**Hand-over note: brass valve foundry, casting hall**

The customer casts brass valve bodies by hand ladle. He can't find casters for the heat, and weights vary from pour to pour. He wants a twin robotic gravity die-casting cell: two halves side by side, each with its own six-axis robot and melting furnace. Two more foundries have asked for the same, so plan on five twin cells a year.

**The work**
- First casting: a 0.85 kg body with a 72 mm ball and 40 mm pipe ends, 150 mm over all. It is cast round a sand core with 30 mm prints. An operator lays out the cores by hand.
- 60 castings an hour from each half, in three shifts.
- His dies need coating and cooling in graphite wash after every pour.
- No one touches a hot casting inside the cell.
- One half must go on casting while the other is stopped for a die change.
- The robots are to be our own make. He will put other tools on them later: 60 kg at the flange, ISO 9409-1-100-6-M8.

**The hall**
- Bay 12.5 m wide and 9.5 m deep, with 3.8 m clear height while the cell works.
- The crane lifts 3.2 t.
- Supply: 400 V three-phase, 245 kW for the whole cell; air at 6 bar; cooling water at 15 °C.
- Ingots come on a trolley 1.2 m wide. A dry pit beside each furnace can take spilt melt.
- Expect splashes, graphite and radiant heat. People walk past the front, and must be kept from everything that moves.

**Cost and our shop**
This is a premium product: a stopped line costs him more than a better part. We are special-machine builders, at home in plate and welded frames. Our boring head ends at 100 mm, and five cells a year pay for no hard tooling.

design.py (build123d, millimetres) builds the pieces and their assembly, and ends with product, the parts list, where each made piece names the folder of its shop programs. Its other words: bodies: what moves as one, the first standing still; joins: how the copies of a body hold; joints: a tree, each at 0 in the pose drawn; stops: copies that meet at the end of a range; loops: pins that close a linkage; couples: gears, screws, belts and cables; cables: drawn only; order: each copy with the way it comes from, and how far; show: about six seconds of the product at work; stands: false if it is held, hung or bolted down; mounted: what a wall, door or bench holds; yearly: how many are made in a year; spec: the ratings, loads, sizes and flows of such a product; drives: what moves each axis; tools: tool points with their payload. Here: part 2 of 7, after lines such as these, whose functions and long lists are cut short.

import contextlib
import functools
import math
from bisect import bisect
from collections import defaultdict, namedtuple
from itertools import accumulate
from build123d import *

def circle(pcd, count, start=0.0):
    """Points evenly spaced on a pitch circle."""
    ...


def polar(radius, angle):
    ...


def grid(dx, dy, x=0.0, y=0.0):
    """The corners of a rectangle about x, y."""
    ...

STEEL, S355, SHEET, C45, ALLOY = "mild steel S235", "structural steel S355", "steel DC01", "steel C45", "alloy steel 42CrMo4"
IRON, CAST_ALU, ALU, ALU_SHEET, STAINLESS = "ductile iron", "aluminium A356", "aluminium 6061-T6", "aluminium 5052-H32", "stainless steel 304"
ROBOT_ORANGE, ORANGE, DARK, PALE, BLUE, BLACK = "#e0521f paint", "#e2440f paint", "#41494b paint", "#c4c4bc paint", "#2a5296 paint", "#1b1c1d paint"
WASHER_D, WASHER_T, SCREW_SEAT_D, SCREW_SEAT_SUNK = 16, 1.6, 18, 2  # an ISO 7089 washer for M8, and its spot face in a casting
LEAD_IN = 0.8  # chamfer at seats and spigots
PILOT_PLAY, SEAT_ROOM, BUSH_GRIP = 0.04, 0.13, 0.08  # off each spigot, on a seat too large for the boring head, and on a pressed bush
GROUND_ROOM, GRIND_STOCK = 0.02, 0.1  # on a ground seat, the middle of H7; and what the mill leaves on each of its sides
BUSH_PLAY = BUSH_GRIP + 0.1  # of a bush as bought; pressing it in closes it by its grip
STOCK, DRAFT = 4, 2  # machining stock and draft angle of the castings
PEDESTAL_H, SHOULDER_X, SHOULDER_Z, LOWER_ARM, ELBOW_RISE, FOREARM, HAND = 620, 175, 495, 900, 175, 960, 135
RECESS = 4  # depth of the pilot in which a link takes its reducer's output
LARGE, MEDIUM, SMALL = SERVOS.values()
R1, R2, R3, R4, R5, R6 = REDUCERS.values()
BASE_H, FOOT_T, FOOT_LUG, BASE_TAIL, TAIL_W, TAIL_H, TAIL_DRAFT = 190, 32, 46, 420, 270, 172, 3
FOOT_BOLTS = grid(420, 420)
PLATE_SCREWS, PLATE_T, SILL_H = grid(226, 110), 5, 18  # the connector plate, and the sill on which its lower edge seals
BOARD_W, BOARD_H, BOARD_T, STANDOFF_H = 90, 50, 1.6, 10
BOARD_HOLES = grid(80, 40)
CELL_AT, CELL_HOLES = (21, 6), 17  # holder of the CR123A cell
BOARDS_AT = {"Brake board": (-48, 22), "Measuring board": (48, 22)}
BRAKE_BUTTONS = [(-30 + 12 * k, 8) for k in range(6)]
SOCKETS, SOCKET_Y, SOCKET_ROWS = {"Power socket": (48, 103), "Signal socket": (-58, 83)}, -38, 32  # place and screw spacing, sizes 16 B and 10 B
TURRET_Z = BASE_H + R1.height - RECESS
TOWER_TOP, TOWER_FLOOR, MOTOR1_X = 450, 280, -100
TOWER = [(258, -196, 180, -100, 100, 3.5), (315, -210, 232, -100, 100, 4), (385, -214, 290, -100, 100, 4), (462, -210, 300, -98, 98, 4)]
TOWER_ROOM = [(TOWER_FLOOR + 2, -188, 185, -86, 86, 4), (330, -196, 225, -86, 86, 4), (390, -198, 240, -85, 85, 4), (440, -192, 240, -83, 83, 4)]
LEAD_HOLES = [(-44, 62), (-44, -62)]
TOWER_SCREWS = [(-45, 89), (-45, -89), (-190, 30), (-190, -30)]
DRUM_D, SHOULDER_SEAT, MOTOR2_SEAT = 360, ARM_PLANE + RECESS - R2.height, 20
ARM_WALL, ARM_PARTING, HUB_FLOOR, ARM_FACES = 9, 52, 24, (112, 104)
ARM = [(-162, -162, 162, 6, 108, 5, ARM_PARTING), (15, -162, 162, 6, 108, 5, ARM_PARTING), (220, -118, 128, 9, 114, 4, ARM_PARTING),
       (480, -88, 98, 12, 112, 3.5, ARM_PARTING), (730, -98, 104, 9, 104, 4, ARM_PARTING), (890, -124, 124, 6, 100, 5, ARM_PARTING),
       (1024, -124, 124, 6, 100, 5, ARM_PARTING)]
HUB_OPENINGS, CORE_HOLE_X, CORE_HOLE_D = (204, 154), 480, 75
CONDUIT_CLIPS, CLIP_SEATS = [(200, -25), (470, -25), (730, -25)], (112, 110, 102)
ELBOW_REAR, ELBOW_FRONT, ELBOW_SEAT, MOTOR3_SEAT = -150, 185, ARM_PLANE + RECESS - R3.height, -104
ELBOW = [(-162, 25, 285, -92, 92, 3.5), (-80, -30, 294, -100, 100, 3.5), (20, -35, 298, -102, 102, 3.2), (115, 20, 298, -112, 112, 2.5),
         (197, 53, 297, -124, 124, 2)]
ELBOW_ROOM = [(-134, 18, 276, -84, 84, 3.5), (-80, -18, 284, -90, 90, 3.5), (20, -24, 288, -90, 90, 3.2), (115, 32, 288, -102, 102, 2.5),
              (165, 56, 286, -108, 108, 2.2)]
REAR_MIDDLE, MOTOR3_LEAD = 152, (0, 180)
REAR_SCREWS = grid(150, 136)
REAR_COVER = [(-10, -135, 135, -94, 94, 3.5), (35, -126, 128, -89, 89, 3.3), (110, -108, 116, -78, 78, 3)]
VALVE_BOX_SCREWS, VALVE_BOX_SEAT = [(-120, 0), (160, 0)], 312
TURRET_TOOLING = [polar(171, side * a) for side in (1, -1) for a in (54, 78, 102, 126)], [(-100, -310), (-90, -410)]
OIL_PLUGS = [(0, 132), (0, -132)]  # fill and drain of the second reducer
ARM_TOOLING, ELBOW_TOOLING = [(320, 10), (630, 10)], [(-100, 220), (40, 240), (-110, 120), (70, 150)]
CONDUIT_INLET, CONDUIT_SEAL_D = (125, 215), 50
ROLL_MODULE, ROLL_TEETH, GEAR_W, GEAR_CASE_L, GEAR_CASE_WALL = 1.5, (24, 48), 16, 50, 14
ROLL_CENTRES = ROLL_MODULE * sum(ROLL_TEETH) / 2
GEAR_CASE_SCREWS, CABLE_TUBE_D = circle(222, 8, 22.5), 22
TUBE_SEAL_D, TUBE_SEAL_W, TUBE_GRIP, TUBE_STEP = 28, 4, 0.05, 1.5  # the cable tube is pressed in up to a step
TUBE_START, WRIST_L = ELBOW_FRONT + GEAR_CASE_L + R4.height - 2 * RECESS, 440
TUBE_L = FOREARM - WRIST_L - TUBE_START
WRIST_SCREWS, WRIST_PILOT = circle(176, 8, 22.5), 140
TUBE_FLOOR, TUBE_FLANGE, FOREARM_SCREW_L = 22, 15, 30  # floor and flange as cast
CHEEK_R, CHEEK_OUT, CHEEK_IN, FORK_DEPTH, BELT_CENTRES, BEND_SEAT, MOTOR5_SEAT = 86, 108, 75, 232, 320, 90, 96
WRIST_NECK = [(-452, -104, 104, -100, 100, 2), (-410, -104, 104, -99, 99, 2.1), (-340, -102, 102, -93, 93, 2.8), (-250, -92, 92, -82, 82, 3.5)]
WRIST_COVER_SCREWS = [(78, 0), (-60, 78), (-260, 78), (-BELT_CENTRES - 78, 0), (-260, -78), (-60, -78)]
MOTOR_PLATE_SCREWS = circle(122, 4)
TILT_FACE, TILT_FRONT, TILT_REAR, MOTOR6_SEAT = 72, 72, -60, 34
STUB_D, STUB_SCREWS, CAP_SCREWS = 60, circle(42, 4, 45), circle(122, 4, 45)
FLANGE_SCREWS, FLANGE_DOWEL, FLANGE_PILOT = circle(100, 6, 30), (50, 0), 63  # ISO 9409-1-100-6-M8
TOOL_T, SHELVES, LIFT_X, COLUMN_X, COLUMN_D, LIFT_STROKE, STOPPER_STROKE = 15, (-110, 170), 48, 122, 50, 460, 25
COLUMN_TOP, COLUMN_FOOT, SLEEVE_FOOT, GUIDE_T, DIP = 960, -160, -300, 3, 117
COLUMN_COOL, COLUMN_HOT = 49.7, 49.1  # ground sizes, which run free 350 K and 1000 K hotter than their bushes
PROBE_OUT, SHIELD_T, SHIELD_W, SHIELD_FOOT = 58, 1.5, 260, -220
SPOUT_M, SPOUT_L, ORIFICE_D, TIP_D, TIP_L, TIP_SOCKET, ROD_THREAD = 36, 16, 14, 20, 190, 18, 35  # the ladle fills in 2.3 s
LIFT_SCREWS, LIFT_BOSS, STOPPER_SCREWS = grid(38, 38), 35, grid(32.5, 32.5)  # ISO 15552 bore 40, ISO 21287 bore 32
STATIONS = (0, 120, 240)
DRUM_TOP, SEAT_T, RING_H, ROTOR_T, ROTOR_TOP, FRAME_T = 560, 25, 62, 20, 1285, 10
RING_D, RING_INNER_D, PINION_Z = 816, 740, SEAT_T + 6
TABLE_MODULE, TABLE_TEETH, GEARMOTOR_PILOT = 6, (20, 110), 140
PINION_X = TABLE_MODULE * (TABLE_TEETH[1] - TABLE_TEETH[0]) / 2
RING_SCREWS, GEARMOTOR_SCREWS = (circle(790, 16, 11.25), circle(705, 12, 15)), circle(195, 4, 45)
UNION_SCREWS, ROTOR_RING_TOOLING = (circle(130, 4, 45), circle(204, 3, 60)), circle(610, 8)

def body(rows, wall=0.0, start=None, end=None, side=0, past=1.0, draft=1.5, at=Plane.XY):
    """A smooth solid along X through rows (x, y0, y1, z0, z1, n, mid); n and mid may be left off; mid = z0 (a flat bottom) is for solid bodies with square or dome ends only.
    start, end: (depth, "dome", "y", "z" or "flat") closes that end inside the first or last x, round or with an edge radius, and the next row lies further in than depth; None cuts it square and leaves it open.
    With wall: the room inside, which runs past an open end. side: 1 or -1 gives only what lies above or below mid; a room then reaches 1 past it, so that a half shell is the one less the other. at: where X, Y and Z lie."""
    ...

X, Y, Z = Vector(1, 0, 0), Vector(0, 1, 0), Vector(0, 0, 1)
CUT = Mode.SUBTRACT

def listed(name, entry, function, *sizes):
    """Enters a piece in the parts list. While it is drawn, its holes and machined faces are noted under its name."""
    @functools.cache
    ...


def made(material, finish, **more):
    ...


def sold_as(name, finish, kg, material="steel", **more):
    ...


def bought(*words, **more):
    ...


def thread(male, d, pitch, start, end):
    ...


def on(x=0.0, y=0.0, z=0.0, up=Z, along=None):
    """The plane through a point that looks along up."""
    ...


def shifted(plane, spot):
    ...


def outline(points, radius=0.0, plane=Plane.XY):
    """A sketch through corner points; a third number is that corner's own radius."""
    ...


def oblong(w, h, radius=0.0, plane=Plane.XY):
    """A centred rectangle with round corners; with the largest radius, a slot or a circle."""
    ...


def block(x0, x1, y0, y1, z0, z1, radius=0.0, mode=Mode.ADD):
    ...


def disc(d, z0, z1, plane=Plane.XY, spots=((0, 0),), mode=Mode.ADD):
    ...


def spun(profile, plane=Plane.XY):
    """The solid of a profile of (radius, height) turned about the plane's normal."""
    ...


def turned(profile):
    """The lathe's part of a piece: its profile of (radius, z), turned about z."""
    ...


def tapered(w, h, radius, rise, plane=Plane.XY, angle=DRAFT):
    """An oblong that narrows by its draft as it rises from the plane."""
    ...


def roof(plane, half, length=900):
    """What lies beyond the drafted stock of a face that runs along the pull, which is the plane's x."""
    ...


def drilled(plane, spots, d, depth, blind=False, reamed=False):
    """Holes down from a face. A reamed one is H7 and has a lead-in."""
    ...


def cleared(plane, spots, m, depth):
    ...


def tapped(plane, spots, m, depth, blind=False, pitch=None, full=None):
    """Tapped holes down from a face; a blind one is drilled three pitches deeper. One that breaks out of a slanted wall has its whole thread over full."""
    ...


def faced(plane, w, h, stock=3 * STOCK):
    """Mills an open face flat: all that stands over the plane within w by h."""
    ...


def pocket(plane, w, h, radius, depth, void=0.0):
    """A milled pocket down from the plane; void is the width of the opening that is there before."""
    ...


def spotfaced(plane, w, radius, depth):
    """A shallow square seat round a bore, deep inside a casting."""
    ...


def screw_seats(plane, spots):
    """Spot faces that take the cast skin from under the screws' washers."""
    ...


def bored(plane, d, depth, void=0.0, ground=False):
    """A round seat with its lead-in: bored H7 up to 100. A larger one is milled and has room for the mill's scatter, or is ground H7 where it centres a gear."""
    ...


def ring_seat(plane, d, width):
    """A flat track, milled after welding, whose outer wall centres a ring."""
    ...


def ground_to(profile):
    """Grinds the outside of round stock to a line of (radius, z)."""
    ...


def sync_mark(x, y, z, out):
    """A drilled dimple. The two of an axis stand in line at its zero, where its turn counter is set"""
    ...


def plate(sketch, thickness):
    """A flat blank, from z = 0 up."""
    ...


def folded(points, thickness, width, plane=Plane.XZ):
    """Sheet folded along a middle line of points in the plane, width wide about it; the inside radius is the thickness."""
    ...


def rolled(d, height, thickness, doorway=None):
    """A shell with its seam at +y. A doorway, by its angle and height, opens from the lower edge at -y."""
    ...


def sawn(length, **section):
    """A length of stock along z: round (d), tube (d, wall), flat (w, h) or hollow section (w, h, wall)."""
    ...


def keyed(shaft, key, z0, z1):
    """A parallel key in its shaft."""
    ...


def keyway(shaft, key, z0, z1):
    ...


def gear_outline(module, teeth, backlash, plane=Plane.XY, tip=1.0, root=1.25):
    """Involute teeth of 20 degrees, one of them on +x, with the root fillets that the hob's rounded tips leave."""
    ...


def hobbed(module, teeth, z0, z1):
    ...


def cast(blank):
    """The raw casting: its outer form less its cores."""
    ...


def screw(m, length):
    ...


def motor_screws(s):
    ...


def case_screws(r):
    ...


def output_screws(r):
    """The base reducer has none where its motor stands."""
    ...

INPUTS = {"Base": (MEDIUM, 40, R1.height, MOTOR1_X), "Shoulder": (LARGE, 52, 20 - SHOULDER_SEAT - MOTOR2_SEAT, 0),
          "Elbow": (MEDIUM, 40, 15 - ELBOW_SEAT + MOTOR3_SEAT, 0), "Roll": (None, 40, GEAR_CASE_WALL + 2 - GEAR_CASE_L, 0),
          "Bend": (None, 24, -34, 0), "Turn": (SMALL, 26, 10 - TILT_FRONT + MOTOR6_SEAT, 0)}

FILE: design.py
@bought("push-in sealing cap with plunger for a button behind an 8 mm hole, IP67", "black rubber", 0.001, "silicone")
def make_button_cap():
    """Its dome stands proud of the plate, and its plunger ends 0.2 short of the switch"""
    tip = -PLATE_T - 0.3
    with BuildPart() as part:
        add(spun([(0, tip), (1.8, tip), (1.8, 1.5), (3, 1), (3, -PLATE_T), (3.6, -PLATE_T), (4.02, 1 - PLATE_T), (4.02, 0), (5.5, 0), (5.5, 1), (2.5, 2.5), (2.5, 3.5), (0, 3.5)]))
    return part.part


@bought("conduit holder for 42 mm conduit, stud M8", "black plastic", 0.06, "PA6")
def make_conduit_holder():
    with BuildPart() as part:
        disc(58, -12, 12, on(z=36, up=X))
        disc(20, 0, 12)
        disc(44, -12, 12, on(z=36, up=X), mode=CUT)
        disc(8, -10, 0)
        thread(True, 8, 1.25, (0, 0, 0), (0, 0, -10))
    return part.part


@bought("push-in cable bush 12 x 18", "black rubber", 0.002, "rubber NBR")
def make_cable_bush():
    with BuildPart() as part:
        add(spun([(6.2, -5), (8.5, -5), (9.02, -3), (9.02, 0), (10.5, 0), (10.5, 2), (8, 8), (6.2, 8)]))
    return part.part


def grommet(hole, bore):
    """Its flange lies on z = 0, and its ribbed body goes down."""
    a, b = bore / 2 + 0.2, hole / 2 + 0.02
    with BuildPart() as part:
        add(spun([(a, -14), (b - 0.5, -14), (b, -12), (b, 0), (b + 3, 0), (b + 3, 2), (a + 1, 3), (a, 2)]))
    return part.part


for hole, bore in ((19, 14), (20, 12), (24, 8), (25, 12), (32, 20), (40, 34), (60, 53)):
    listed(f"Grommet {hole}", sold_as(f"split push-in grommet for a {hole} mm hole, bore {bore}", "black rubber", 15e-6 * (hole ** 2 - bore ** 2), "rubber FKM"), grommet, hole, bore)


def base_socket(span):
    half = span / 2
    with BuildPart() as part:
        block(-half - 5, half + 5, -21.5, 21.5, 0, 4, 4)
        block(5 - half, half - 5, -21.5, 21.5, 4, 85, 8)
        block(-24, 24, -24, 24, 22, 30, 2)  # locking lever
        disc(30, 20, 40, on(z=62, up=-Y))  # gland
        block(11 - half, half - 11, -17.5, 17.5, 0, 20, 4, CUT)
        cleared(on(z=4), grid(span, SOCKET_ROWS), 4, 4)
    return part.part


for (name, (_, span)), poles in zip(SOCKETS.items(), ("16 B, 500 V, 3 x 70 A, 6 x 40 A, 9 x 16 A and earth", "10 B, 24 V, 17 x 10 A and air")):
    listed(name, sold_as(f"heavy-duty modular connector {poles}, keyed, with side-entry hood and gland", "#8b9094 paint", 0.4, "aluminium"), base_socket, span)


def taper_plug(m, pitch, length, key):
    with BuildPart() as part:
        disc(m, -length, 0)
        extrude(outline(circle(key / math.cos(math.pi / 6), 6)), length / 2, dir=-Z, mode=CUT)
        thread(True, m, pitch, (0, 0, 0), (0, 0, -length))
    return part.part


listed("Oil plug", sold_as("taper screw plug DIN906 M8x1", "zinc steel", 0.003), taper_plug, 8, 1, 8, 4)
listed("Gallery plug", sold_as("taper screw plug DIN906 M18x1.5", "zinc steel", 0.018), taper_plug, 18, 1.5, 10, 8)


@bought("blind grommet for a 75 mm hole, 10 mm wall", "black rubber", 0.03, "rubber NBR")
def make_core_plug():
    r = CORE_HOLE_D / 2 + 0.02
    with BuildPart() as part:
        add(spun([(0, 2), (r + 4, 2), (r + 4, 0), (r, 0), (r, -11), (r + 1, -11), (r - 1, -14), (r - 5, -14), (r - 5, -2), (0, -2)]))
    return part.part


@bought("air service box with regulator, 24 V shut-off valve and terminals, IP65", "#d5d3c4 plastic", 2.6, "PC")
def make_valve_box():
    with BuildPart() as part:
        block(-108, 148, -100, 100, 0, 84, 12)
        block(-110, 150, -102, 102, 84, 108, 14)
        block(-132, 172, -20, 20, 0, 5, 6)
        block(-104, 144, -96, 96, 5, 104, 9, CUT)
        block(-60, 100, -40, 40, 5, 60)  # valves
        for side in (1, -1):
            disc(26, 0, 22, on(20, side * 99, 26, Y * side), [(-70, 0), (0, 0), (70, 0)])  # glands
        cleared(on(z=5), VALVE_BOX_SCREWS, 8, 5)
    return part.part


@bought("hexagon standoff M3 x 10, male and female", "brass", 0.002, "brass")
def make_board_standoff():
    with BuildPart() as part:
        extrude(outline(circle(6.35, 6)), STANDOFF_H, dir=Z)
        disc(3, -4, 0)
        thread(True, 3, 0.5, (0, 0, 0), (0, 0, -4))
        tapped(on(z=STANDOFF_H), [(0, 0)], 3, 7)
    return part.part


# ======== Robot: castings. Each blank is its outer form and its cores with their prints ========

def round_print(d, z0, z1, plane, tip=0.0):
    """A round core that narrows outward from z0; across the pull it ends in a cone, so that its print draws."""
    return spun([(0, z0), (d / 2, z0), (d / 2 - (0 if tip else (z1 - z0) * math.tan(math.radians(DRAFT))), z1), (0, z1 + tip)], plane)


def barrel(d, low, high, plane, edge=6):
    """A drum that is widest at the parting, with rounded edges."""
    slope = math.tan(math.radians(DRAFT))
    return spun([(0, low), (d / 2 + low * slope, low, edge), (d / 2, 0), (d / 2 - high * slope, high, edge), (0, high)], plane)


def tooling_holes(plane, spots, above, below):
    """Holes through both walls, by which the casting is screwed to the mill's table; they are plugged afterwards"""
    drilled(plane.offset(above), spots, 6.6, 50)
    drilled(Plane(plane.offset(-below).origin, x_dir=plane.x_dir, z_dir=-plane.z_dir), [(x, -y) for x, y in spots], 6.6, 50)


TAIL_FACE = on(-BASE_TAIL + (84 + STOCK) * math.tan(math.radians(TAIL_DRAFT)), 0, 84, Vector(-1, 0, math.tan(math.radians(TAIL_DRAFT))).normalized(), -Y)


@functools.cache
def base_blank():
    sole, diagonal = on(z=-STOCK), 2 * math.hypot(*FOOT_BOLTS[0])
    with BuildPart() as outer:
        add(tapered(BASE_TAIL, TAIL_W, 16, TAIL_H + STOCK, on(-BASE_TAIL / 2, 0, -STOCK), TAIL_DRAFT))
        fillet(outer.edges().group_by(Axis.Z)[-1], 5)
        add(spun([(0, -STOCK), (236, -STOCK), (234, 24, 6), (218, 28, 8), (190, 150, 60), (186, BASE_H + STOCK), (0, BASE_H + STOCK)]))
        for angle in (45, 135):
            way = Vector(*polar(1, angle))
            add(tapered(diagonal + 2 * FOOT_LUG, 2 * FOOT_LUG + 8, FOOT_LUG, FOOT_T + STOCK + 2, on(z=-STOCK, along=way), 4))
            ribs = (oblong(diagonal - 60, 26, 10, on(z=FOOT_T - 4, along=way)), oblong(360, 14, 6, on(z=165, along=way)))
            add(Solid.make_loft([rib.face().outer_wire() for rib in ribs], ruled=True))
    with BuildPart() as core:
        add(spun([(0, -40), (204, -40), (206, -STOCK), (203, 28), (174, 162, 8), (138, 162), (136, BASE_H + 34), (0, BASE_H + 34)]))
        for rise in (150, -36):
            add(tapered(400, 204, 20, rise, shifted(sole, (-260, 0))))
        add(tapered(BASE_TAIL, TAIL_W, 16, SILL_H + STOCK, on(-BASE_TAIL / 2, 0, -STOCK), TAIL_DRAFT).split(on(40 - BASE_TAIL, up=-X)), mode=CUT)  # the sill
        for rise in (162, -36):
            add(tapered(300, 244, 20, rise, shifted(sole, (-250, 0)), TAIL_DRAFT))
    return outer.part, [core.part]


@made(IRON, ROBOT_ORANGE)
def make_robot_base():
    with BuildPart() as part:
        cast(base_blank())
        faced(on(-82, up=-Z), 700, 540, STOCK + 1)
        top = on(z=BASE_H)
        faced(top, 380, 380, STOCK)
        bored(top, R1.spigot, 30, void=270)
        tapped(top, case_screws(R1), R1.screw, 28)
        for spot in FOOT_BOLTS:
            pocket(on(*spot, FOOT_T + 3), 36, 36, 18, 3)
        cleared(on(z=FOOT_T), FOOT_BOLTS, 16, FOOT_T)
        tapped(TAIL_FACE, PLATE_SCREWS, 6, 11, blind=True)
        sync_mark(187.5, 0, BASE_H - 12, X)
    return part.part


SHOULDER_FACE, MOTOR2_FACE = on(SHOULDER_X, -SHOULDER_SEAT, SHOULDER_Z, -Y), on(SHOULDER_X, MOTOR2_SEAT, SHOULDER_Z, Y)
MOTOR1_FACE, TURRET_CLIP, TURRET_OUTLET = on(MOTOR1_X, 0, TOWER_FLOOR), on(-150, -104, 350, -Y, Vector(3, 0, -2).normalized()), on(-20, -104, 335, -Y)


@functools.cache
def turret_blank():
    upright, axis = Plane((0, 0, 0), x_dir=Z, z_dir=Y), on(SHOULDER_X, 0, SHOULDER_Z, Y)
    drum = barrel(DRUM_D, -SHOULDER_SEAT - STOCK, 112, axis)
    with BuildPart() as outer:
        add(body(TOWER, draft=DRAFT, at=upright))
        add(roof(on(z=TOWER_TOP, along=Y), 100), mode=CUT)
        add(spun([(0, TURRET_Z - 14), (192, TURRET_Z - 14), (192, TURRET_Z + 22, 10), (120, TURRET_Z + 38), (0, TURRET_Z + 38)]))
        add(roof(on(z=TURRET_Z, up=-Z, along=Y), 192), mode=CUT)
        add(drum)
        add(spun([(0, MOTOR2_SEAT + STOCK), (150, MOTOR2_SEAT + STOCK, 14), (160, 120), (0, 120)], axis), mode=CUT)  # the motor's dish
        add(spun([(0, -30), (20, -30), (17, 0, 3), (0, 0)], TURRET_CLIP))
    with BuildPart() as tower:
        add(body(TOWER_ROOM, draft=DRAFT, at=upright))
        add(drum, mode=CUT)
        add(body([(425, -178, -22, -77, 77, 7), (470, -178, -22, -77, 77, 7), (500, -178, -22, -77, 77, 7)], draft=DRAFT, at=upright))
        add(roof(on(z=488, along=Y), 80), mode=CUT)
    chamber = spun([(0, -SHOULDER_SEAT - 40), (131, -SHOULDER_SEAT - 40), (133, -75), (162, -75, 8), (164, 0, 8), (0, 0)], axis)
    return outer.part, [tower.part, chamber]


@made(IRON, ROBOT_ORANGE)
def make_turret():
    with BuildPart() as part:
        cast(turret_blank())
        sole = on(z=TURRET_Z, up=-Z)
        pocket(shifted(sole, (60, 0)).offset(16), 56, 44, 11, 7)  # the gate
        pocket(sole.offset(9), 296, 296, 148, 9)
        bored(sole, R1.output, RECESS, ground=True)
        bored(sole.offset(-RECESS), R1.hollow, 32)
        tapped(sole.offset(-RECESS), output_screws(R1), R1.out_screw, 17, blind=True)
        faced(on(SHOULDER_X, 0, SHOULDER_Z + DRUM_D / 2 - 5, along=Y), 230, 96, 5)  # datum pad
        pocket(on(-126, 0, TOWER_TOP + 8), 210, 230, 10, 8, void=60)
        spotfaced(MOTOR1_FACE.offset(3), 140, 33, 3)
        bored(MOTOR1_FACE, MEDIUM.pilot, 27, ground=True)
        tapped(MOTOR1_FACE, motor_screws(MEDIUM), MEDIUM.screw, 16, blind=True)
        tapped(on(z=TOWER_TOP), TOWER_SCREWS[:2], 5, 10, blind=True)
        tapped(on(z=TOWER_TOP), TOWER_SCREWS[2:], 5, 11)
        pocket(SHOULDER_FACE.offset(STOCK), 356, 356, 178, STOCK, void=260)
        bored(SHOULDER_FACE, R2.spigot, 32, void=260, ground=True)
        tapped(SHOULDER_FACE, case_screws(R2), R2.screw, 30)
        pocket(MOTOR2_FACE.offset(STOCK), 80, 80, 40, STOCK)
        pocket(MOTOR2_FACE.offset(STOCK), 244, 244, 122, STOCK, void=LARGE.pilot)
        bored(MOTOR2_FACE, LARGE.pilot, 21, ground=True)
        tapped(MOTOR2_FACE, motor_screws(LARGE), LARGE.screw, 20)
        tapped(TURRET_CLIP, [(0, 0)], 8, 13, blind=True)
        drilled(TURRET_OUTLET, [(0, 0)], 32, 26)  # harness outlet
        drilled(on(z=TURRET_Z + 40), TURRET_TOOLING[0], 6.6, 50)  # tooling holes
        tooling_holes(on(up=Y), TURRET_TOOLING[1], 110, 110)
        tapped(MOTOR2_FACE.offset(STOCK), OIL_PLUGS, 8, MOTOR2_SEAT + STOCK, pitch=1)
        sync_mark(192, 0, TURRET_Z + 8, X)
        sync_mark(SHOULDER_X + 177, -92, SHOULDER_Z, X)
    return part.part


HUBS = list(zip((0, LOWER_ARM), (R2, R3), HUB_OPENINGS, ARM_FACES))


def hub_screws(opening):
    return circle(opening + 20, 6)


@functools.cache
def lower_arm_blank():
    ends = dict(start=(162, "z"), end=(124, "z"), draft=DRAFT)
    with BuildPart() as outer:
        add(body(ARM, **ends))
        for x, r, opening, face in HUBS:
            add(spun([(0, -STOCK), (r.output / 2 + 12, -STOCK), (r.output / 2 + 17, 30), (0, 30)], on(x)))
            add(spun([(0, 80), (opening / 2 + 24, 80), (opening / 2 + 19, face + STOCK), (0, face + STOCK)], on(x)))
    with BuildPart() as core:
        add(body(ARM, ARM_WALL, **ends))
        for x, r, opening, face in HUBS:
            add(spun([(0, 0), (r.output / 2 + 16, 0), (r.output / 2 + 4, HUB_FLOOR + 2), (0, HUB_FLOOR + 2)], on(x)), mode=CUT)
            add(round_print(opening, 70, face + 36, on(x)))
        add(round_print(CORE_HOLE_D - 5, -40, 25, on(CORE_HOLE_X, up=-Z)))
    return outer.part, [core.part]


@made(IRON, ROBOT_ORANGE)
def make_lower_arm():
    with BuildPart() as part:
        cast(lower_arm_blank())
        for x, r, opening, face in HUBS:
            faced(on(x, up=-Z), r.output + 30, r.output + 30, STOCK)
            bored(on(x, up=-Z), r.output, RECESS)
            pocket(on(x, 0, face + STOCK), opening + 44, opening + 44, opening / 2 + 22, STOCK, void=opening - 10)
            pocket(on(x, 0, HUB_FLOOR + 3), r.out_pcd + 24, r.out_pcd + 24, r.out_pcd / 2 + 12, 3)
            cleared(on(x, 0, RECESS, -Z), output_screws(r), r.out_screw, HUB_FLOOR - RECESS + 2)
            tapped(on(x, 0, face), hub_screws(opening), 5, 24, full=ARM_WALL)
            sync_mark(x, -r.output / 2 - 13.5, 6, -Y)
        for spot, seat in zip(CONDUIT_CLIPS, CLIP_SEATS):
            pocket(on(*spot, seat + 4), 26, 26, 13, 4)
            tapped(on(z=seat), [spot], 8, 12)
        pocket(on(8, -173, ARM_PARTING + 34), 70, 24, 11, 48)  # where the gate is milled off
        pocket(on(CORE_HOLE_X, 0, 10, -Z), CORE_HOLE_D, CORE_HOLE_D, CORE_HOLE_D / 2, 14, void=62)
        tooling_holes(Plane.XY, ARM_TOOLING, 118, 0)
    return part.part


ELBOW_FACE, MOTOR3_FACE = on(z=ELBOW_SEAT), on(z=MOTOR3_SEAT, up=-Z)
FRONT_FACE, REAR_FACE = on(ELBOW_FRONT, ELBOW_RISE, 0, X), on(ELBOW_REAR, REAR_MIDDLE, 0, -X)


@functools.cache
def elbow_blank():
    with BuildPart() as outer:
        add(body(ELBOW, draft=DRAFT))
        add(roof(on(ELBOW_FRONT, up=X, along=Z), 124), mode=CUT)
        add(roof(on(ELBOW_REAR - 6, up=-X, along=Z), 95), mode=CUT)
        block(-200, 250, -50, 320, -118, 118, mode=Mode.INTERSECT)  # flats to lie on
        add(barrel(264, MOTOR3_SEAT - STOCK, ELBOW_SEAT + STOCK, Plane.XY, 3))
        for x, _ in VALVE_BOX_SCREWS:
            add(spun([(0, -30), (19, -30), (13, 0, 3), (0, 0)], on(x, VALVE_BOX_SEAT, 0, Y)))
    with BuildPart() as core:
        add(body(ELBOW_ROOM, draft=DRAFT))
        add(barrel(242, MOTOR3_SEAT + 18, ELBOW_SEAT - 26, Plane.XY))
        add(round_print(194, 60, ELBOW_SEAT + 36, Plane.XY))
        add(round_print(102, 60, 36 - MOTOR3_SEAT, on(up=-Z)))
        add(round_print(202, -35, 35, FRONT_FACE, 25))
        add(body([(-190, 55, 249, -54, 54, 4), (-160, 55, 249, -54, 54, 4), (-120, 55, 249, -54, 54, 4)], draft=DRAFT))
        add(roof(on(-182, up=-X, along=Z), 60), mode=CUT)
        add(outer.part.split(REAR_FACE))  # the core forms the flat seat of the cover
    return outer.part, [core.part]


@made(IRON, ROBOT_ORANGE)
def make_elbow_housing():
    with BuildPart() as part:
        cast(elbow_blank())
        pocket(ELBOW_FACE.offset(STOCK), 262, 262, 131, STOCK, void=186)
        bored(ELBOW_FACE, R3.spigot, 34, void=186, ground=True)
        tapped(ELBOW_FACE, case_screws(R3), R3.screw, 28)
        pocket(MOTOR3_FACE.offset(STOCK), 262, 262, 131, STOCK, void=94)
        bored(MOTOR3_FACE, MEDIUM.pilot, 19, void=94, ground=True)
        tapped(MOTOR3_FACE, motor_screws(MEDIUM), MEDIUM.screw, 18)
        pocket(FRONT_FACE.offset(7), 260, 260, 130, 7, void=196)
        bored(FRONT_FACE, 206, 5, void=200)
        tapped(FRONT_FACE, GEAR_CASE_SCREWS, 6, 13, blind=True)
        tapped(REAR_FACE, REAR_SCREWS, 6, 16)
        tapped(on(y=VALVE_BOX_SEAT, up=Y), VALVE_BOX_SCREWS, 8, 14, blind=True)
        drilled(on(z=120), [CONDUIT_INLET], CONDUIT_SEAL_D, 44)
        drilled(on(*MOTOR3_LEAD, -110, -Z), [(0, 0)], 20, 30)  # lead of the third motor
        tooling_holes(Plane.XY, ELBOW_TOOLING, 110, 110)
        sync_mark(128.5, 0, 100, X)
    return part.part


@made("PA12", ROBOT_ORANGE)
def make_elbow_cover():
    standing = Plane((0, 0, 0), x_dir=Z, z_dir=Y)
    with BuildPart() as part:
        with BuildPart(mode=Mode.PRIVATE) as room:
            add(body(REAR_COVER, 4, end=(60, "dome"), draft=0, at=standing))
            disc(22, -2, 120, spots=REAR_SCREWS, mode=CUT)
        add(body(REAR_COVER, end=(60, "dome"), draft=0, at=standing))
        add(room.part, mode=CUT)
        disc(13, 8, 120, spots=REAR_SCREWS, mode=CUT)
        disc(11, 0, 8, spots=REAR_SCREWS, mode=CUT)
        block(-150, 150, -150, 150, -20, 0, mode=CUT)
    return part.part


@bought("knurled compression limiter for M6, 11 x 8", "brass", 0.004, "brass")
def make_cover_sleeve():
    """Takes the screw's clamping force off the nylon"""
    with BuildPart() as part:
        add(spun([(3.2, 0), (5.3, 0), (5.54, 1), (5.54, 8), (3.2, 8)]))
    return part.part


@functools.cache
def forearm_blank():
    with BuildPart() as outer:
        add(spun([(0, -10), (77, -10), (77, 22, 10), (68, 44, 30), (68, 95, 80), (77, 150, 80), (77, TUBE_L - 45), (100, TUBE_L - 30), (100, TUBE_L + 14), (0, TUBE_L + 14)]))
        add(roof(on(up=-Z, along=Y), 77), mode=CUT)
        add(roof(on(z=TUBE_L, along=Y), 100), mode=CUT)
    core = spun([(0, -55), (22, -45), (22, TUBE_FLOOR), (60, TUBE_FLOOR, 3), (60, 95, 80), (67, 150, 80), (67, TUBE_L + 50), (0, TUBE_L + 70)])
    collar = spun([(77, TUBE_L - 45), (130, TUBE_L - 41), (130, TUBE_L - 17), (100.5, TUBE_L - TUBE_FLANGE), (77, TUBE_L - TUBE_FLANGE, 4)])  # forms the flange's square back
    return outer.part, [core, collar]


@made(CAST_ALU, ROBOT_ORANGE)
def make_forearm():
    with BuildPart() as part:
        cast(forearm_blank())
        faced(on(up=-Z), 160, 160)
        bored(on(up=-Z), R4.output, RECESS, void=40)
        cleared(on(z=RECESS, up=-Z), output_screws(R4), R4.out_screw, 18)
        faced(on(z=TUBE_L), 204, 204)
        bored(on(z=TUBE_L), WRIST_PILOT, 6, void=130)
        cleared(on(z=TUBE_L), WRIST_SCREWS, 8, 22)
        screw_seats(on(z=TUBE_FLOOR), output_screws(R4))
        screw_seats(on(z=TUBE_L - TUBE_FLANGE, up=-Z), WRIST_SCREWS)
        sync_mark(0, 77, 10, Y)
    return part.part


@bought(f"socket head screw M8 x {FOREARM_SCREW_L}, class 12.9, with a captive hardened washer {WASHER_D} x {WASHER_T}", "blackened steel", 0.019)
def make_forearm_screw():
    """Its washer, on z = 0, keeps the head from sinking into the aluminium"""
    with BuildPart() as part:
        add(Pos(0, 0, WASHER_T) * screw(8, FOREARM_SCREW_L))
        disc(WASHER_D, 0, WASHER_T)
        thread(True, 8, 1.25, (0, 0, 0), (0, 0, WASHER_T - FOREARM_SCREW_L))
    return part.part


@made(ALU, "aluminium")
def make_centring_ring():
    """Pilots the wrist on the forearm"""
    r = (WRIST_PILOT - PILOT_PLAY) / 2
    with BuildPart() as part:
        turned([(60, 0), (r - 0.5, 0), (r, 0.5), (r, 11.3), (r - 0.5, 11.8), (60, 11.8)])
    return part.part


GEAR_SIDE, SUPPORT_SIDE, WRIST_BACK = on(y=CHEEK_OUT, up=Y), on(y=-CHEEK_OUT, up=-Y), on(-WRIST_L, up=-X)


@functools.cache
def wrist_blank():
    with BuildPart() as outer:
        extrude(oblong(BELT_CENTRES + 2 * CHEEK_R, 2 * CHEEK_R, CHEEK_R, on(-BELT_CENTRES / 2, up=Y)), 120, both=True)
        for side in (Y, -Y):
            add(roof(on(-160, side.Y * CHEEK_OUT, 0, side, Z), CHEEK_R), mode=CUT)
        add(body(WRIST_NECK, draft=DRAFT))
        add(roof(on(-WRIST_L, up=-X, along=Z), 100), mode=CUT)
        for rise in (100, -100):  # the gap in which the sixth motor swings
            add(tapered(2 * FORK_DEPTH, 2 * CHEEK_IN, 40, rise, angle=-DRAFT), mode=CUT)
    with BuildPart() as core:
        add(spun([(0, -160), (53, -145), (53, -80), (74, -66, 10), (74, 66, 10), (53, 80), (53, 145), (0, 160)], on(-BELT_CENTRES, up=Y)))
        add(round_print(132, -100, 40, WRIST_BACK, 20))
    return outer.part, [core.part]


@made(CAST_ALU, ROBOT_ORANGE)
def make_wrist_housing():
    with BuildPart() as part:
        cast(wrist_blank())
        for side in (GEAR_SIDE, SUPPORT_SIDE):
            faced(shifted(side, (-BELT_CENTRES / 2, 0)), BELT_CENTRES + 2 * CHEEK_R + 4, 2 * CHEEK_R + 4)
            tapped(side, WRIST_COVER_SCREWS, 5, 11, blind=True)
        bored(GEAR_SIDE, R5.flange + 1, CHEEK_OUT - BEND_SEAT)
        bored(on(y=BEND_SEAT, up=Y), R5.spigot, 16)
        tapped(on(y=BEND_SEAT, up=Y), case_screws(R5), R5.screw, 15)
        bored(shifted(GEAR_SIDE, (-BELT_CENTRES, 0)), 138, CHEEK_OUT - MOTOR5_SEAT, void=104)
        tapped(on(-BELT_CENTRES, MOTOR5_SEAT, 0, Y), MOTOR_PLATE_SCREWS, 5, 12, blind=True)
        bored(SUPPORT_SIDE, 84.97, 20)  # bearing 61912, N7
        bored(SUPPORT_SIDE.offset(-20), 78, 9)  # seal
        pocket(SUPPORT_SIDE.offset(-29), 66, 66, 33, 5)
        faced(WRIST_BACK, 212, 212)
        bored(WRIST_BACK, WRIST_PILOT, 6, void=130)
        tapped(WRIST_BACK, WRIST_SCREWS, 8, 18, blind=True)
        sync_mark(0, -CHEEK_IN - 10, CHEEK_R, Z)
    return part.part


@functools.cache
def wrist_cover_blank():
    middle = on(-BELT_CENTRES / 2, 0, -2)
    with BuildPart() as outer:
        add(tapered(BELT_CENTRES + 144, 145, 72, 38, middle, 5))
        fillet(outer.edges().group_by(Axis.Z)[-1], 16)
        add(tapered(BELT_CENTRES + 2 * CHEEK_R, 2 * CHEEK_R, CHEEK_R - 0.5, 9, middle))
    with BuildPart() as core:
        add(tapered(BELT_CENTRES + 134, 135, 67, 33, middle, 5))
        fillet(core.edges().group_by(Axis.Z)[-1], 11)
        add(tapered(BELT_CENTRES + 134, 135, 67, -25, middle, 5))
    return outer.part, [core.part]


@made(CAST_ALU, ROBOT_ORANGE)
def make_wrist_cover():
    with BuildPart() as part:
        cast(wrist_cover_blank())
        faced(on(-BELT_CENTRES / 2, up=-Z), BELT_CENTRES + 2 * CHEEK_R + 4, 2 * CHEEK_R + 4, 3)
        cleared(on(up=-Z), WRIST_COVER_SCREWS, 5, 7)
    return part.part


TURN_FACE, MOTOR6_FACE, CAP_FACE = on(TILT_FRONT, up=X), on(MOTOR6_SEAT, up=-X), on(TILT_REAR, up=-X)

@functools.cache
def tilt_blank():
    with BuildPart() as outer:
        disc(136, TILT_REAR - 10, TILT_FRONT + 10, on(up=X))
        disc(106, -TILT_FACE - 10, TILT_FACE + 10, on(up=Y))
        for plane in (TURN_FACE, CAP_FACE, on(y=TILT_FACE, up=Y), on(y=-TILT_FACE, up=-Y)):
            add(roof(Plane(plane.origin, x_dir=Z, z_dir=plane.z_dir), 68), mode=CUT)
    core = spun([(0, TILT_REAR - 55), (54, TILT_REAR - 40), (54, MOTOR6_SEAT - 3), (31, MOTOR6_SEAT - 3), (31, 50), (44, 50), (44, TILT_FRONT + 35), (0, TILT_FRONT + 48)], on(up=X))
    return outer.part, [core]


@made(CAST_ALU, ROBOT_ORANGE)
def make_tilt_housing():
    with BuildPart() as part:
        cast(tilt_blank())
        faced(TURN_FACE, 140, 140)
        bored(TURN_FACE, R6.spigot, 20, void=86)
        tapped(TURN_FACE, case_screws(R6), R6.screw, 11, blind=True)
        faced(CAP_FACE, 140, 140)
        pocket(MOTOR6_FACE.offset(3), 82, 82, 12, 3, void=40)
        bored(MOTOR6_FACE, SMALL.pilot, 17, void=60)
        tapped(MOTOR6_FACE, motor_screws(SMALL), SMALL.screw, 10, blind=True)
        tapped(CAP_FACE, CAP_SCREWS, 4, 9, blind=True)
        for side, seat, spots in ((Y, R5.output, output_screws(R5)), (-Y, STUB_D, STUB_SCREWS)):
            face = on(y=side.Y * TILT_FACE, up=side)
            faced(face, 110, 110)
            bored(face, seat, RECESS)
            tapped(face.offset(-RECESS), spots, 6, 30)
        drilled(on(y=RECESS - TILT_FACE, up=-Y), [(0, 0)], 24, 18)  # the sixth motor's lead
        sync_mark(0, 8 - TILT_FACE, 53, Z)
        sync_mark(TILT_FRONT - 8, 0, 68, Z)
    return part.part


@functools.cache
def motor_cap_blank():
    outer = spun([(0, -2), (68, -2), (67.7, 5), (56, 5), (53, 100, 18), (0, 100)])
    return outer, [spun([(0, -40), (50, -40), (52, -2), (49, 96, 14), (0, 96)])]


@made(CAST_ALU, ROBOT_ORANGE)
def make_motor_cap():
    with BuildPart() as part:
        cast(motor_cap_blank())
        faced(on(up=-Z), 140, 140, 2)
        cleared(on(up=-Z), CAP_SCREWS, 4, 5)
    return part.part


# ======== Robot: turned and cut pieces ========

MOTOR4_FACE, GREASE_PORTS = on(-ROLL_CENTRES, up=-Z), [on(way.X * 101, 0, 26, way) for way in (X, -X)]  # fill and drain


@made(ALU, ROBOT_ORANGE)
def make_gear_case():
    """Grease chamber of the roll gears; it carries the fourth motor behind and the reducer in front. The seats of reducer and cable tube are bored in one chucking."""
    seat, pilot, bore = R4.spigot / 2, (206 - PILOT_PLAY) / 2, (CABLE_TUBE_D - TUBE_GRIP) / 2
    with BuildPart() as part:
        turned([(10, 0), (pilot - 0.5, 0), (pilot, 0.5), (pilot, 4), (120, 4), (120, 14), (119, 15), (101, 15), (101, GEAR_CASE_L), (seat + LEAD_IN, GEAR_CASE_L),
                (seat, GEAR_CASE_L - LEAD_IN), (seat, GEAR_CASE_WALL), (bore + 0.5, GEAR_CASE_WALL), (bore, GEAR_CASE_WALL - 0.5), (bore, TUBE_STEP), (10, TUBE_STEP)])
        bored(MOTOR4_FACE, SMALL.pilot, 4)
        bored(MOTOR4_FACE.offset(-4), 42, GEAR_CASE_WALL - 3)
        for outer in (False, True):
            tapped(MOTOR4_FACE, [p for p in motor_screws(SMALL) if (p[0] < 0) == outer], SMALL.screw, GEAR_CASE_WALL, blind=outer)
        cleared(on(z=4, up=-Z), GEAR_CASE_SCREWS, 6, 11)
        tapped(on(z=GEAR_CASE_L), case_screws(R4), R4.screw, 15, blind=True)
        for port in GREASE_PORTS:
            tapped(port, [(0, 0)], 8, 22, pitch=1)
        sync_mark(101, 0, GEAR_CASE_L - 8, X)
    return part.part


@made("bearing steel 100Cr6", "steel")
def make_cable_tube():
    """Keeps the wrist's cable off the spinning sleeve, and the grease in its chamber. It is hardened and plunge-ground for the seal, whose lip goes on over a cone of 15 degrees"""
    r, end = CABLE_TUBE_D / 2, GEAR_CASE_L + R4.height
    rough = r + 2 * GRIND_STOCK
    with BuildPart() as part:
        turned([(9.5, TUBE_STEP), (r - 0.4, TUBE_STEP), (rough, TUBE_STEP + 1.2), (rough, end - 2.6), (r - 0.5, end), (9.5, end)])
        ground_to([(r, TUBE_STEP), (r, end)])
    return part.part


def spur_gear(module, teeth, width, bore, key):
    tip = module * (teeth + 2) / 2
    turned([(bore / 2, 0.5), (bore / 2 + 0.5, 0), (tip, 0), (tip, width), (bore / 2 + 0.5, width), (bore / 2, width - 0.5)])
    hobbed(module, teeth, 0, width)
    keyway(bore, key, 0, width)


@made(ALLOY, "steel")
def make_roll_pinion():
    with BuildPart() as part:
        spur_gear(ROLL_MODULE, ROLL_TEETH[0], GEAR_W, SMALL.shaft - 0.03, SMALL.key)
    return part.part


@made(ALLOY, "steel")
def make_roll_wheel():
    with BuildPart() as part:
        spur_gear(ROLL_MODULE, ROLL_TEETH[1], GEAR_W, INPUTS["Roll"][1] - 0.06, 8)
    return part.part


@made(STEEL, "zinc steel")
def make_motor_plate():
    """Carries the fifth motor; its wide holes let the belt be tightened"""
    with BuildPart() as part:
        plate(oblong(135, 135, 67.5), 6)
        drilled(on(up=-Z), [(0, 0)], SMALL.pilot, 6, reamed=True)
        tapped(on(z=6), motor_screws(SMALL), SMALL.screw, 6)
        drilled(on(z=6), MOTOR_PLATE_SCREWS, 6.6, 6)
    return part.part


@made(C45, "blackened steel")
def make_stub_shaft():
    """The tilt housing's hollow journal on the support side"""
    r = STUB_D / 2
    with BuildPart() as part:
        turned([(12, 0), (r - 1, 0), (r - PILOT_PLAY / 2, 1), (r - PILOT_PLAY / 2, 18), (r + 0.005, 19), (r + 0.005, 33), (34, 33), (34, 38), (12, 38)])
        cleared(on(z=38), STUB_SCREWS, 6, 38)
    return part.part


@made(C45, "blackened steel")
def make_tool_flange():
    """ISO 9409-1-100-6-M8."""
    t, seat, pilot = HAND - TILT_FRONT - R6.height + RECESS, R6.output / 2, FLANGE_PILOT / 2
    with BuildPart() as part:
        turned([(10, RECESS), (seat, RECESS), (seat, LEAD_IN), (seat + LEAD_IN, 0), (62.5, 0), (62.5, t - 1), (61.5, t), (pilot + LEAD_IN, t), (pilot, t - LEAD_IN), (pilot, 12), (10, 12)])
        cleared(on(z=12), output_screws(R6), R6.out_screw, 8)
        tapped(on(z=t), FLANGE_SCREWS, 8, t)
        drilled(on(z=t), [FLANGE_DOWEL], 7.97, t, reamed=True)
        sync_mark(0, 62.5, 8, Y)
    return part.part


def hub_cover(opening):
    plate(oblong(opening + 36, opening + 36, opening / 2 + 18), 3)
    cleared(on(z=3), hub_screws(opening), 5, 3)


@made(ALU_SHEET, ROBOT_ORANGE)
def make_shoulder_hub_cover():
    with BuildPart() as part:
        hub_cover(HUB_OPENINGS[0])
    return part.part


@made(ALU_SHEET, ROBOT_ORANGE)
def make_elbow_hub_cover():
    with BuildPart() as part:
        hub_cover(HUB_OPENINGS[1])
    return part.part


@made(ALU_SHEET, ROBOT_ORANGE)
def make_tower_cover():
    with BuildPart() as part:
        plate(outline([(-23, -97, 3), (-23, 97, 3), (-180, 82, 50), (-210, 30, 40), (-210, -30, 40), (-180, -82, 50)]), 3)
        extrude(outline(circle(MEDIUM.side + 2, 8, 22.5), 13, on(MOTOR1_X)), 3, dir=Z, mode=CUT)
        cleared(on(z=3), TOWER_SCREWS, 5, 3)
        drilled(on(z=3), LEAD_HOLES, 18, 3)
    return part.part


@made(STEEL, ROBOT_ORANGE)
def make_connector_plate():
    with BuildPart() as part:
        plate(oblong(246, 160, 8), PLATE_T)
        top = on(z=PLATE_T)
        cleared(top, PLATE_SCREWS, 6, PLATE_T)
        for x, span in SOCKETS.values():
            extrude(oblong(span - 22, 35, 4, on(x, SOCKET_Y)), PLATE_T, dir=Z, mode=CUT)
            tapped(top, grid(span, SOCKET_ROWS, x, SOCKET_Y), 4, PLATE_T)
        for spot in BOARDS_AT.values():
            tapped(shifted(top, spot), BOARD_HOLES, 3, PLATE_T)
        drilled(shifted(top, BOARDS_AT["Brake board"]), BRAKE_BUTTONS, 8, PLATE_T)
    return part.part


def bare_board():
    extrude(oblong(BOARD_W, BOARD_H), BOARD_T, dir=Z)
    disc(3.2, 0, BOARD_T, spots=BOARD_HOLES, mode=CUT)


@made("FR4", "green")
def make_brake_board():
    """Six buttons that release the brakes by hand"""
    with BuildPart() as part:
        bare_board()
    return part.part


@made("FR4", "green")
def make_measuring_board():
    """Excites and reads the six resolvers and counts their turns"""
    with BuildPart() as part:
        bare_board()
        disc(3.2, 0, BOARD_T, spots=[(CELL_AT[0] + side * CELL_HOLES / 2, CELL_AT[1]) for side in (-1, 1)], mode=CUT)
    return part.part


@made(STEEL, ROBOT_ORANGE)
def make_pedestal_foot():
    with BuildPart() as part:
        plate(oblong(760, 760, 40), 20)
        cleared(on(z=20), grid(680, 680), 20, 20)
        drilled(on(z=20), [(0, 0)], 300, 20)
    return part.part


@made(STEEL, ROBOT_ORANGE)
def make_pedestal_tube():
    with BuildPart() as part:
        sawn(PEDESTAL_H - 45, d=457, wall=8)
    return part.part


@made(STEEL, ROBOT_ORANGE)
def make_pedestal_gusset():
    with BuildPart() as part:
        plate(outline([(0, 0), (140, 0), (140, 20), (40, PEDESTAL_H - 45), (0, PEDESTAL_H - 45)]), 12)
    return part.part


@made(STEEL, ROBOT_ORANGE)
def make_pedestal_top():
    with BuildPart() as part:
        plate(oblong(720, 560, 40, on(-80)), 25)
        tapped(on(z=25), FOOT_BOLTS, 16, 25)
    return part.part


# ======== Ladle tool ========

SHELF_SCREWS, TOOL_VALVES_Z, TOOL_VALVES_H = (-39, 39), 330, 140


@made(ALU, DARK)
def make_tool_plate():
    """Its x is across the tool, its y up; it sits on the flange, ISO 9409-1-100-6-M8."""
    with BuildPart() as part:
        plate(outline([(-65, SHELVES[0] - 22), (65, SHELVES[0] - 22), (65, 190), (32, 425), (-32, 425), (-65, 190)], 8), TOOL_T)
        top = on(z=TOOL_T)
        cleared(top, FLANGE_SCREWS, 8, TOOL_T)
        for spot in FLANGE_SCREWS:
            pocket(shifted(top, spot), 15, 15, 7.5, 5)
        drilled(on(up=-Z), [FLANGE_DOWEL], 8.02, TOOL_T, reamed=True)
        cleared(top, [(x, z - 10) for x in SHELF_SCREWS for z in SHELVES], 6, TOOL_T)
        tapped(shifted(top, (0, TOOL_VALVES_Z)), lugs(TOOL_VALVES_H), 5, TOOL_T)
    return part.part


def shelf():
    plate(outline([(TOOL_T, -50), (COLUMN_X + 48, -50, 30), (COLUMN_X + 48, 50, 30), (TOOL_T, 50)]), 20)
    drilled(on(COLUMN_X, 0, 20), [(0, 0)], 60, 20, reamed=True)
    tapped(on(TOOL_T, 0, 10, -X), [(y, 0) for y in SHELF_SCREWS], 6, 14, blind=True)


@made(STAINLESS, "#6d7275 stainless steel")
def make_lower_shelf():
    with BuildPart() as part:
        shelf()
        cleared(on(LIFT_X, 0, 20), LIFT_SCREWS, 6, 20)
        drilled(on(LIFT_X, 0, 20), [(0, 0)], LIFT_BOSS + 1, 20)
    return part.part


@made(ALU, DARK)
def make_upper_shelf():
    with BuildPart() as part:
        shelf()
        block(TOOL_T - 10, LIFT_X + 28, -28, 28, 0, 20, 4, CUT)
    return part.part


@made(STAINLESS, "stainless steel")
def make_heat_shield():
    """Bright sheet that stands between the furnace's mouth and the wrist, and shades the lift cylinder with its valves and hoses"""
    x = -SHIELD_T / 2
    with BuildPart() as part:
        folded([(x, SHELVES[0] + 35), (x, SHIELD_FOOT), (COLUMN_X - 38, SHIELD_FOOT)], SHIELD_T, SHIELD_W)
        cleared(on(-SHIELD_T, 0, SHELVES[0] - 10, -X), [(y, 0) for y in SHELF_SCREWS], 6, SHIELD_T)
    return part.part


def flanged_bush(bore, outer, length):
    """Its flange lies on z = 0, and its body goes down."""
    a, b = (bore + BUSH_PLAY) / 2, (outer + BUSH_GRIP) / 2
    add(spun([(a, -length), (b - 1, -length), (b, 1 - length), (b, 0), (b + 5, 0), (b + 5, 5), (a + 1, 5), (a, 4)]))


@bought("flanged carbon-graphite bush in a stainless sleeve, with scraper, 50 x 60 x 25, dry to 500 C", "stainless steel", 0.14, "stainless steel")
def make_column_bush():
    with BuildPart() as part:
        flanged_bush(COLUMN_D, 60, 20)
    return part.part


@made(STAINLESS, "#6d7275 stainless steel")
def make_ladle_column():
    length = COLUMN_TOP - COLUMN_FOOT
    with BuildPart() as part:
        sawn(length, d=COLUMN_D, wall=6)
        ground_to([(d / 2, z) for d, z in ((COLUMN_COOL, 0), (COLUMN_COOL, 24), (COLUMN_HOT, 27), (COLUMN_HOT, 180), (COLUMN_COOL, 400), (COLUMN_COOL, length))])
        for side in (Y, -Y):
            tapped(on(0, side.Y * COLUMN_D / 2, 12, side), [(0, 0)], 6, 7)
        drilled(on(COLUMN_D / 2, 0, length - 60, X), [(0, 0)], 8, 8)  # vent
    return part.part


@made(STAINLESS, "stainless steel")
def make_column_head():
    with BuildPart() as part:
        plate(outline([(LIFT_X - 24, -30), (COLUMN_X + 70, -40), (COLUMN_X + 70, 40), (LIFT_X - 24, 30)], 12), 12)
        cleared(on(LIFT_X, 0, 12), [(0, 0)], 10, 12)
        drilled(on(COLUMN_X, 0, 12), [(0, 0)], 16, 12)
        tapped(on(COLUMN_X, 0, 12), STOPPER_SCREWS, 5, 12)
        tapped(on(COLUMN_X, 0, 12), [(PROBE_OUT, 0)], 10, 12)
    return part.part


@made("cast iron", "cast iron")
def make_ladle_sleeve():
    """Dipped until the probe touches, it takes 1.2 kg of brass through the spout. Sleeve, spout and stopper are wear parts, and get a refractory wash each shift."""
    top, bore = COLUMN_FOOT - SLEEVE_FOOT + 24, COLUMN_COOL / 2 + 0.2
    with BuildPart() as part:
        turned([(SPOUT_M / 2 - 1, 0), (28, 0), (32, 4), (32, top), (bore + 1, top), (bore, top - 1), (bore, top - 24 - GUIDE_T), (24, top - 24 - GUIDE_T), (24, 16), (SPOUT_M / 2 - 1, 16)])
        tapped(on(up=-Z), [(0, 0)], SPOUT_M, 16, pitch=2)
        for side in (Y, -Y):
            cleared(on(0, side.Y * 32, top - 12, side), [(0, 0)], 6, 8)
        tapped(on(32, 0, top - 12, X), [(0, 0)], 6, 8)
    return part.part


@made("cast iron", "cast iron")
def make_ladle_spout():
    """Screwed in from below. Its seat of 90 degrees lies at the bottom of a well, where the charge keeps it hot, over a land of only 6 mm"""
    r, hole = SPOUT_M / 2, ORIFICE_D / 2
    with BuildPart() as part:
        turned([(hole, -SPOUT_L), (12, -SPOUT_L), (r + 4, -8), (r + 4, 0), (r - 1.5, 0), (r - 1.5, 4), (r, 4), (r, 14.5), (r - 1.5, 16),
                (hole + 8.5, 16), (hole + 6, 11), (hole + 6, 12 - SPOUT_L), (hole, 6 - SPOUT_L)])
        thread(True, SPOUT_M, 2, (0, 0, 4), (0, 0, 16))
        for side in (X, -X):  # for a pin spanner
            drilled(on(side.X * (r + 4), 0, -4, side), [(0, 0)], 4, 4, blind=True)
    return part.part


STOPPER_L = COLUMN_TOP - SLEEVE_FOOT + SPOUT_L - TIP_L + TIP_SOCKET


@made(STAINLESS, "stainless steel")
def make_stopper_guide():
    """Leads the tip back to its seat, and lets the air pass"""
    with BuildPart() as part:
        plate(oblong(COLUMN_COOL, COLUMN_COOL, COLUMN_COOL / 2), GUIDE_T)
        drilled(on(z=GUIDE_T), [(0, 0)], TIP_D + 2, GUIDE_T)
        drilled(on(z=GUIDE_T), circle(33, 6), 4, GUIDE_T)
    return part.part


@made(STAINLESS, "stainless steel")
def make_stopper_rod():
    with BuildPart() as part:
        sawn(STOPPER_L, d=12)
        thread(True, 12, 1.75, (0, 0, 0), (0, 0, ROD_THREAD))
        tapped(on(z=STOPPER_L), [(0, 0)], 8, 18, blind=True)
    return part.part


@made("cast iron", "cast iron")
def make_stopper_tip():
    """A wear part, and all of the stopper that the brass wets: it ends 57 mm over the fill."""
    pintle, r = ORIFICE_D / 2 - 0.5, TIP_D / 2
    with BuildPart() as part:
        turned([(0, 0), (pintle - 1, 0), (pintle, 1), (pintle, 5.5), (r, 5.5 + r - pintle), (r, TIP_L), (0, TIP_L)])
        tapped(on(z=TIP_L), [(0, 0)], 12, TIP_SOCKET + 4, blind=True)
    return part.part


def hexagon_nut(m, flats, height):
    with BuildPart() as part:
        extrude(outline(circle(flats / math.cos(math.pi / 6), 6)), height, dir=Z)
        disc(m, 0, height, mode=CUT)
    return part.part


listed("Stopper nut", {"bought": "ISO4032 M12"}, hexagon_nut, 12, 18, 10.8)


@bought("melt level electrode 24 V, rod 6 x 1160, ceramic insulator with thread M10", "stainless steel", 0.33, "stainless steel")
def make_level_probe():
    """Hangs from the column's head, so that its terminal stays 0.8 m over the furnace."""
    with BuildPart() as part:
        disc(18, 0, 50)
        disc(10, -12, 0)
        disc(6, SLEEVE_FOOT + DIP - COLUMN_TOP - 12, -12)
        thread(True, 10, 1.5, (0, 0, 0), (0, 0, -12))
    return part.part


@bought("ceramic eye insulator, bore 7, stud M6", "#e4e0d4 paint", 0.02, "ceramic")
def make_probe_steady():
    with BuildPart() as part:
        disc(6, -6.5, 0, on(up=X))
        disc(16, 0, PROBE_OUT - 22, on(up=X))
        disc(7, -8, 8, spots=[(PROBE_OUT - 32, 0)], mode=CUT)
        thread(True, 6, 1, (0, 0, 0), (-6.5, 0, 0))
    return part.part


@bought("valve island, 2 x 5/3 solenoid valve 24 V 2 W with throttles, IP65", "#2b3f66 paint", 1.1, "aluminium")
def make_tool_valves():
    with BuildPart() as part:
        lugged_box(56, TOOL_VALVES_H, 62)
        disc(22, 62, 80, spots=[(0, -25), (0, 25)])
    return part.part


AIR_CYLINDER, AIR_BODY = "ISO 15552 air cylinder 40 x 460, cushioned, magnetic piston, two end switches 24 V and FKM seals for 150 C, non-rotating rod with female thread, 754 N at 6 bar", 580
ROD_OUT, CHECK_OUT, AIR_PORTS = 30, 14, [on(0, 27, z, Y) for z in (16, AIR_BODY - 16)]
PORT_D, PORT_PITCH = 13.16, 1.337  # G1/4
LIFT_SWITCHES = (45, 45 + LIFT_STROKE)  # beside the piston's magnet at each end of its stroke


@bought(AIR_CYLINDER, "#7d8590 aluminium", 2.0, "aluminium")
def make_air_cylinder_body():
    """Stands on z = 0 with its rod upward."""
    with BuildPart() as part:
        block(-25, 25, -25, 25, 0, AIR_BODY, 7)
        for z in (0, AIR_BODY - 33):
            block(-27, 27, -27, 27, z, z + 33, 5)
        for z in LIFT_SWITCHES:
            block(-3, 3, -28, -25, z - 10, z + 10)
        disc(LIFT_BOSS, -4, AIR_BODY + 20)
        disc(40, 29.9, 60.1 + LIFT_STROKE, mode=CUT)
        disc(16.1, 60, AIR_BODY + 20, mode=CUT)
        for port in AIR_PORTS:
            tapped(port, [(0, 0)], PORT_D, 12, pitch=PORT_PITCH)
        for face in (on(up=-Z), on(z=AIR_BODY)):
            tapped(face, LIFT_SCREWS, 6, 16)
    return part.part


@bought(AIR_CYLINDER, "chrome", 1.0)
def make_air_cylinder_rod():
    """Drawn in."""
    with BuildPart() as part:
        disc(39.9, 30, 60)
        disc(16, 60, AIR_BODY + ROD_OUT)
        tapped(on(z=AIR_BODY + ROD_OUT), [(0, 0)], 10, 22)
    return part.part


@bought("pilot-operated check valve G1/4, all metal, FKM seals", "aluminium", 0.04, "aluminium")
def make_air_check_valve():
    """Shuts the air into the cylinder until the hose to the other port is under pressure"""
    with BuildPart() as part:
        disc(PORT_D, -8, 0)
        disc(20, 0, 24)
        extrude(outline(circle(19.6, 6), plane=on(z=24)), 8, dir=Z)
        disc(14, -16, 16, on(z=CHECK_OUT, up=Y))  # supply and pilot
        thread(True, PORT_D, PORT_PITCH, (0, 0, 0), (0, 0, -8))
    return part.part


STOPPER_CYLINDER = "ISO 21287 compact air cylinder 32 x 30, 483 N at 6 bar"


@bought(STOPPER_CYLINDER, "aluminium", 0.3, "aluminium")
def make_stopper_cylinder_body():
    with BuildPart() as part:
        block(-24, 24, -24, 24, 0, 60, 5)
        disc(32, 10, 52, mode=CUT)
        disc(12.1, 0, 10, mode=CUT)
        cleared(on(z=60), STOPPER_SCREWS, 5, 60)
    return part.part


@bought(STOPPER_CYLINDER, "chrome", 0.07)
def make_stopper_cylinder_rod():
    with BuildPart() as part:
        disc(31.9, 15, 27)
        disc(12, -12, 15)
        disc(8, -26, -12)
        thread(True, 8, 1.25, (0, 0, -12), (0, 0, -26))
    return part.part


def dowel(d, length):
    with BuildPart() as part:
        add(spun([(0, 0), (d / 2 - 0.5, 0), (d / 2, 1.5), (d / 2, length - 1.5), (d / 2 - 0.5, length), (0, length)]))
    return part.part


listed("Flange dowel", {"bought": "ISO2338 8x24"}, dowel, 8, 24)


# ======== Carousel: base, drive and rotor ========

def hexagon(side, corner, radius=0.0):
    """Three long sides and three short ones, by their distances from the middle."""
    half = (corner - side / 2) / math.sin(math.pi / 3)
    return outline([tuple(Vector(x, side).rotate(Axis.Z, a))[:2] for a in STATIONS for x in (half, -half)], radius)


def at_stations(spots, turn=0):
    return [tuple(Vector(*p).rotate(Axis.Z, a + turn))[:2] for a in STATIONS for p in spots]


@made(STEEL, DARK)
def make_table_foot():
    with BuildPart() as part:
        plate(oblong(1080, 1080, 540), 20)
        drilled(on(z=20), [(0, 0)], 800, 20)
        cleared(on(z=20), circle(1000, 6), 20, 20)
    return part.part


@made(STEEL, DARK)
def make_table_drum():
    with BuildPart() as part:
        rolled(900, DRUM_TOP - 20, 10, doorway=(44, 470))  # for hoses, leads and cooling air, and to take out the gearmotor with its pinion
    return part.part


@made(STEEL, DARK)
def make_table_seat():
    with BuildPart() as part:
        plate(oblong(940, 940, 470), SEAT_T)
        top = on(z=SEAT_T)
        tapped(top.offset(-RECESS), RING_SCREWS[0], 12, SEAT_T - RECESS)
        drilled(on(PINION_X, up=-Z), [(0, 0)], GEARMOTOR_PILOT, SEAT_T, reamed=True)
        tapped(shifted(top, (PINION_X, 0)), GEARMOTOR_SCREWS, 12, SEAT_T)
        drilled(top, [(0, 0)], 90, SEAT_T)
        cleared(top, UNION_SCREWS[0], 10, SEAT_T)
        ring_seat(top, RING_D, 44)
    return part.part


SLEWING_RING = "four-point ball slewing ring 816 x 649, internal gear module 6, 110 teeth, sealed"


def raceway(play):
    r = RING_INNER_D / 2 + play
    return spun([(0, 10 - play), (r, 10 - play), (r, 20 - play), (r + 8, 20 - play), (r + 8, 36 + play), (r, 36 + play), (r, RING_H), (0, RING_H)])


@bought(SLEWING_RING, "blackened steel", 30)
def make_slewing_ring_outer():
    with BuildPart() as part:
        disc(RING_D, 0, 46)
        add(raceway(0.04), mode=CUT)
        disc(RING_INNER_D + 0.08, 0, 12, mode=CUT)
        cleared(on(z=46), RING_SCREWS[0], 12, 46)
    return part.part


@bought(SLEWING_RING, "steel", 36)
def make_slewing_ring_inner():
    with BuildPart() as part:
        add(raceway(0))
        tapped(on(z=RING_H), RING_SCREWS[1], 12, 26, blind=True)
        extrude(gear_outline(TABLE_MODULE, TABLE_TEETH[1], -0.2, tip=1.25, root=0.9), RING_H, dir=Z, mode=CUT)
    return part.part


TABLE_MOTOR = "planetary geared motor 2.2 kW 400 V, 55:1, with 24 V spring brake and encoder"


@bought(TABLE_MOTOR, BLUE, 52)
def make_table_gearmotor():
    pilot = (GEARMOTOR_PILOT - PILOT_PLAY) / 2
    with BuildPart() as part:
        add(spun([(0, -460), (75, -460, 15), (75, -410), (87, -410), (87, -190), (84, -190), (84, -15), (110, -15), (110, 0), (pilot, 0), (pilot, 19), (pilot - 1, 20), (0, 20)]))
        block(-140, -80, -50, 50, -400, -290, 8)
        disc(45.1, -80, 20, mode=CUT)
        cleared(on(), GEARMOTOR_SCREWS, 12, 15)
    return part.part


@bought(TABLE_MOTOR, "steel", 2)
def make_table_gearmotor_shaft():
    with BuildPart() as part:
        disc(45, -80, PINION_Z + 45)
        disc(56, 22, PINION_Z)
        keyed(45, 14, PINION_Z + 3, PINION_Z + 43)
    return part.part


@made(ALLOY, "steel")
def make_table_pinion():
    """Shrunk on its keyed shaft at 220 C, so that no force goes through the gearmotor"""
    with BuildPart() as part:
        spur_gear(TABLE_MODULE, TABLE_TEETH[0], 46, 44.92, 14)
    return part.part


UNION = "rotary union, 4 passages 210 bar, with slip ring 24 V 72 x 5 A"
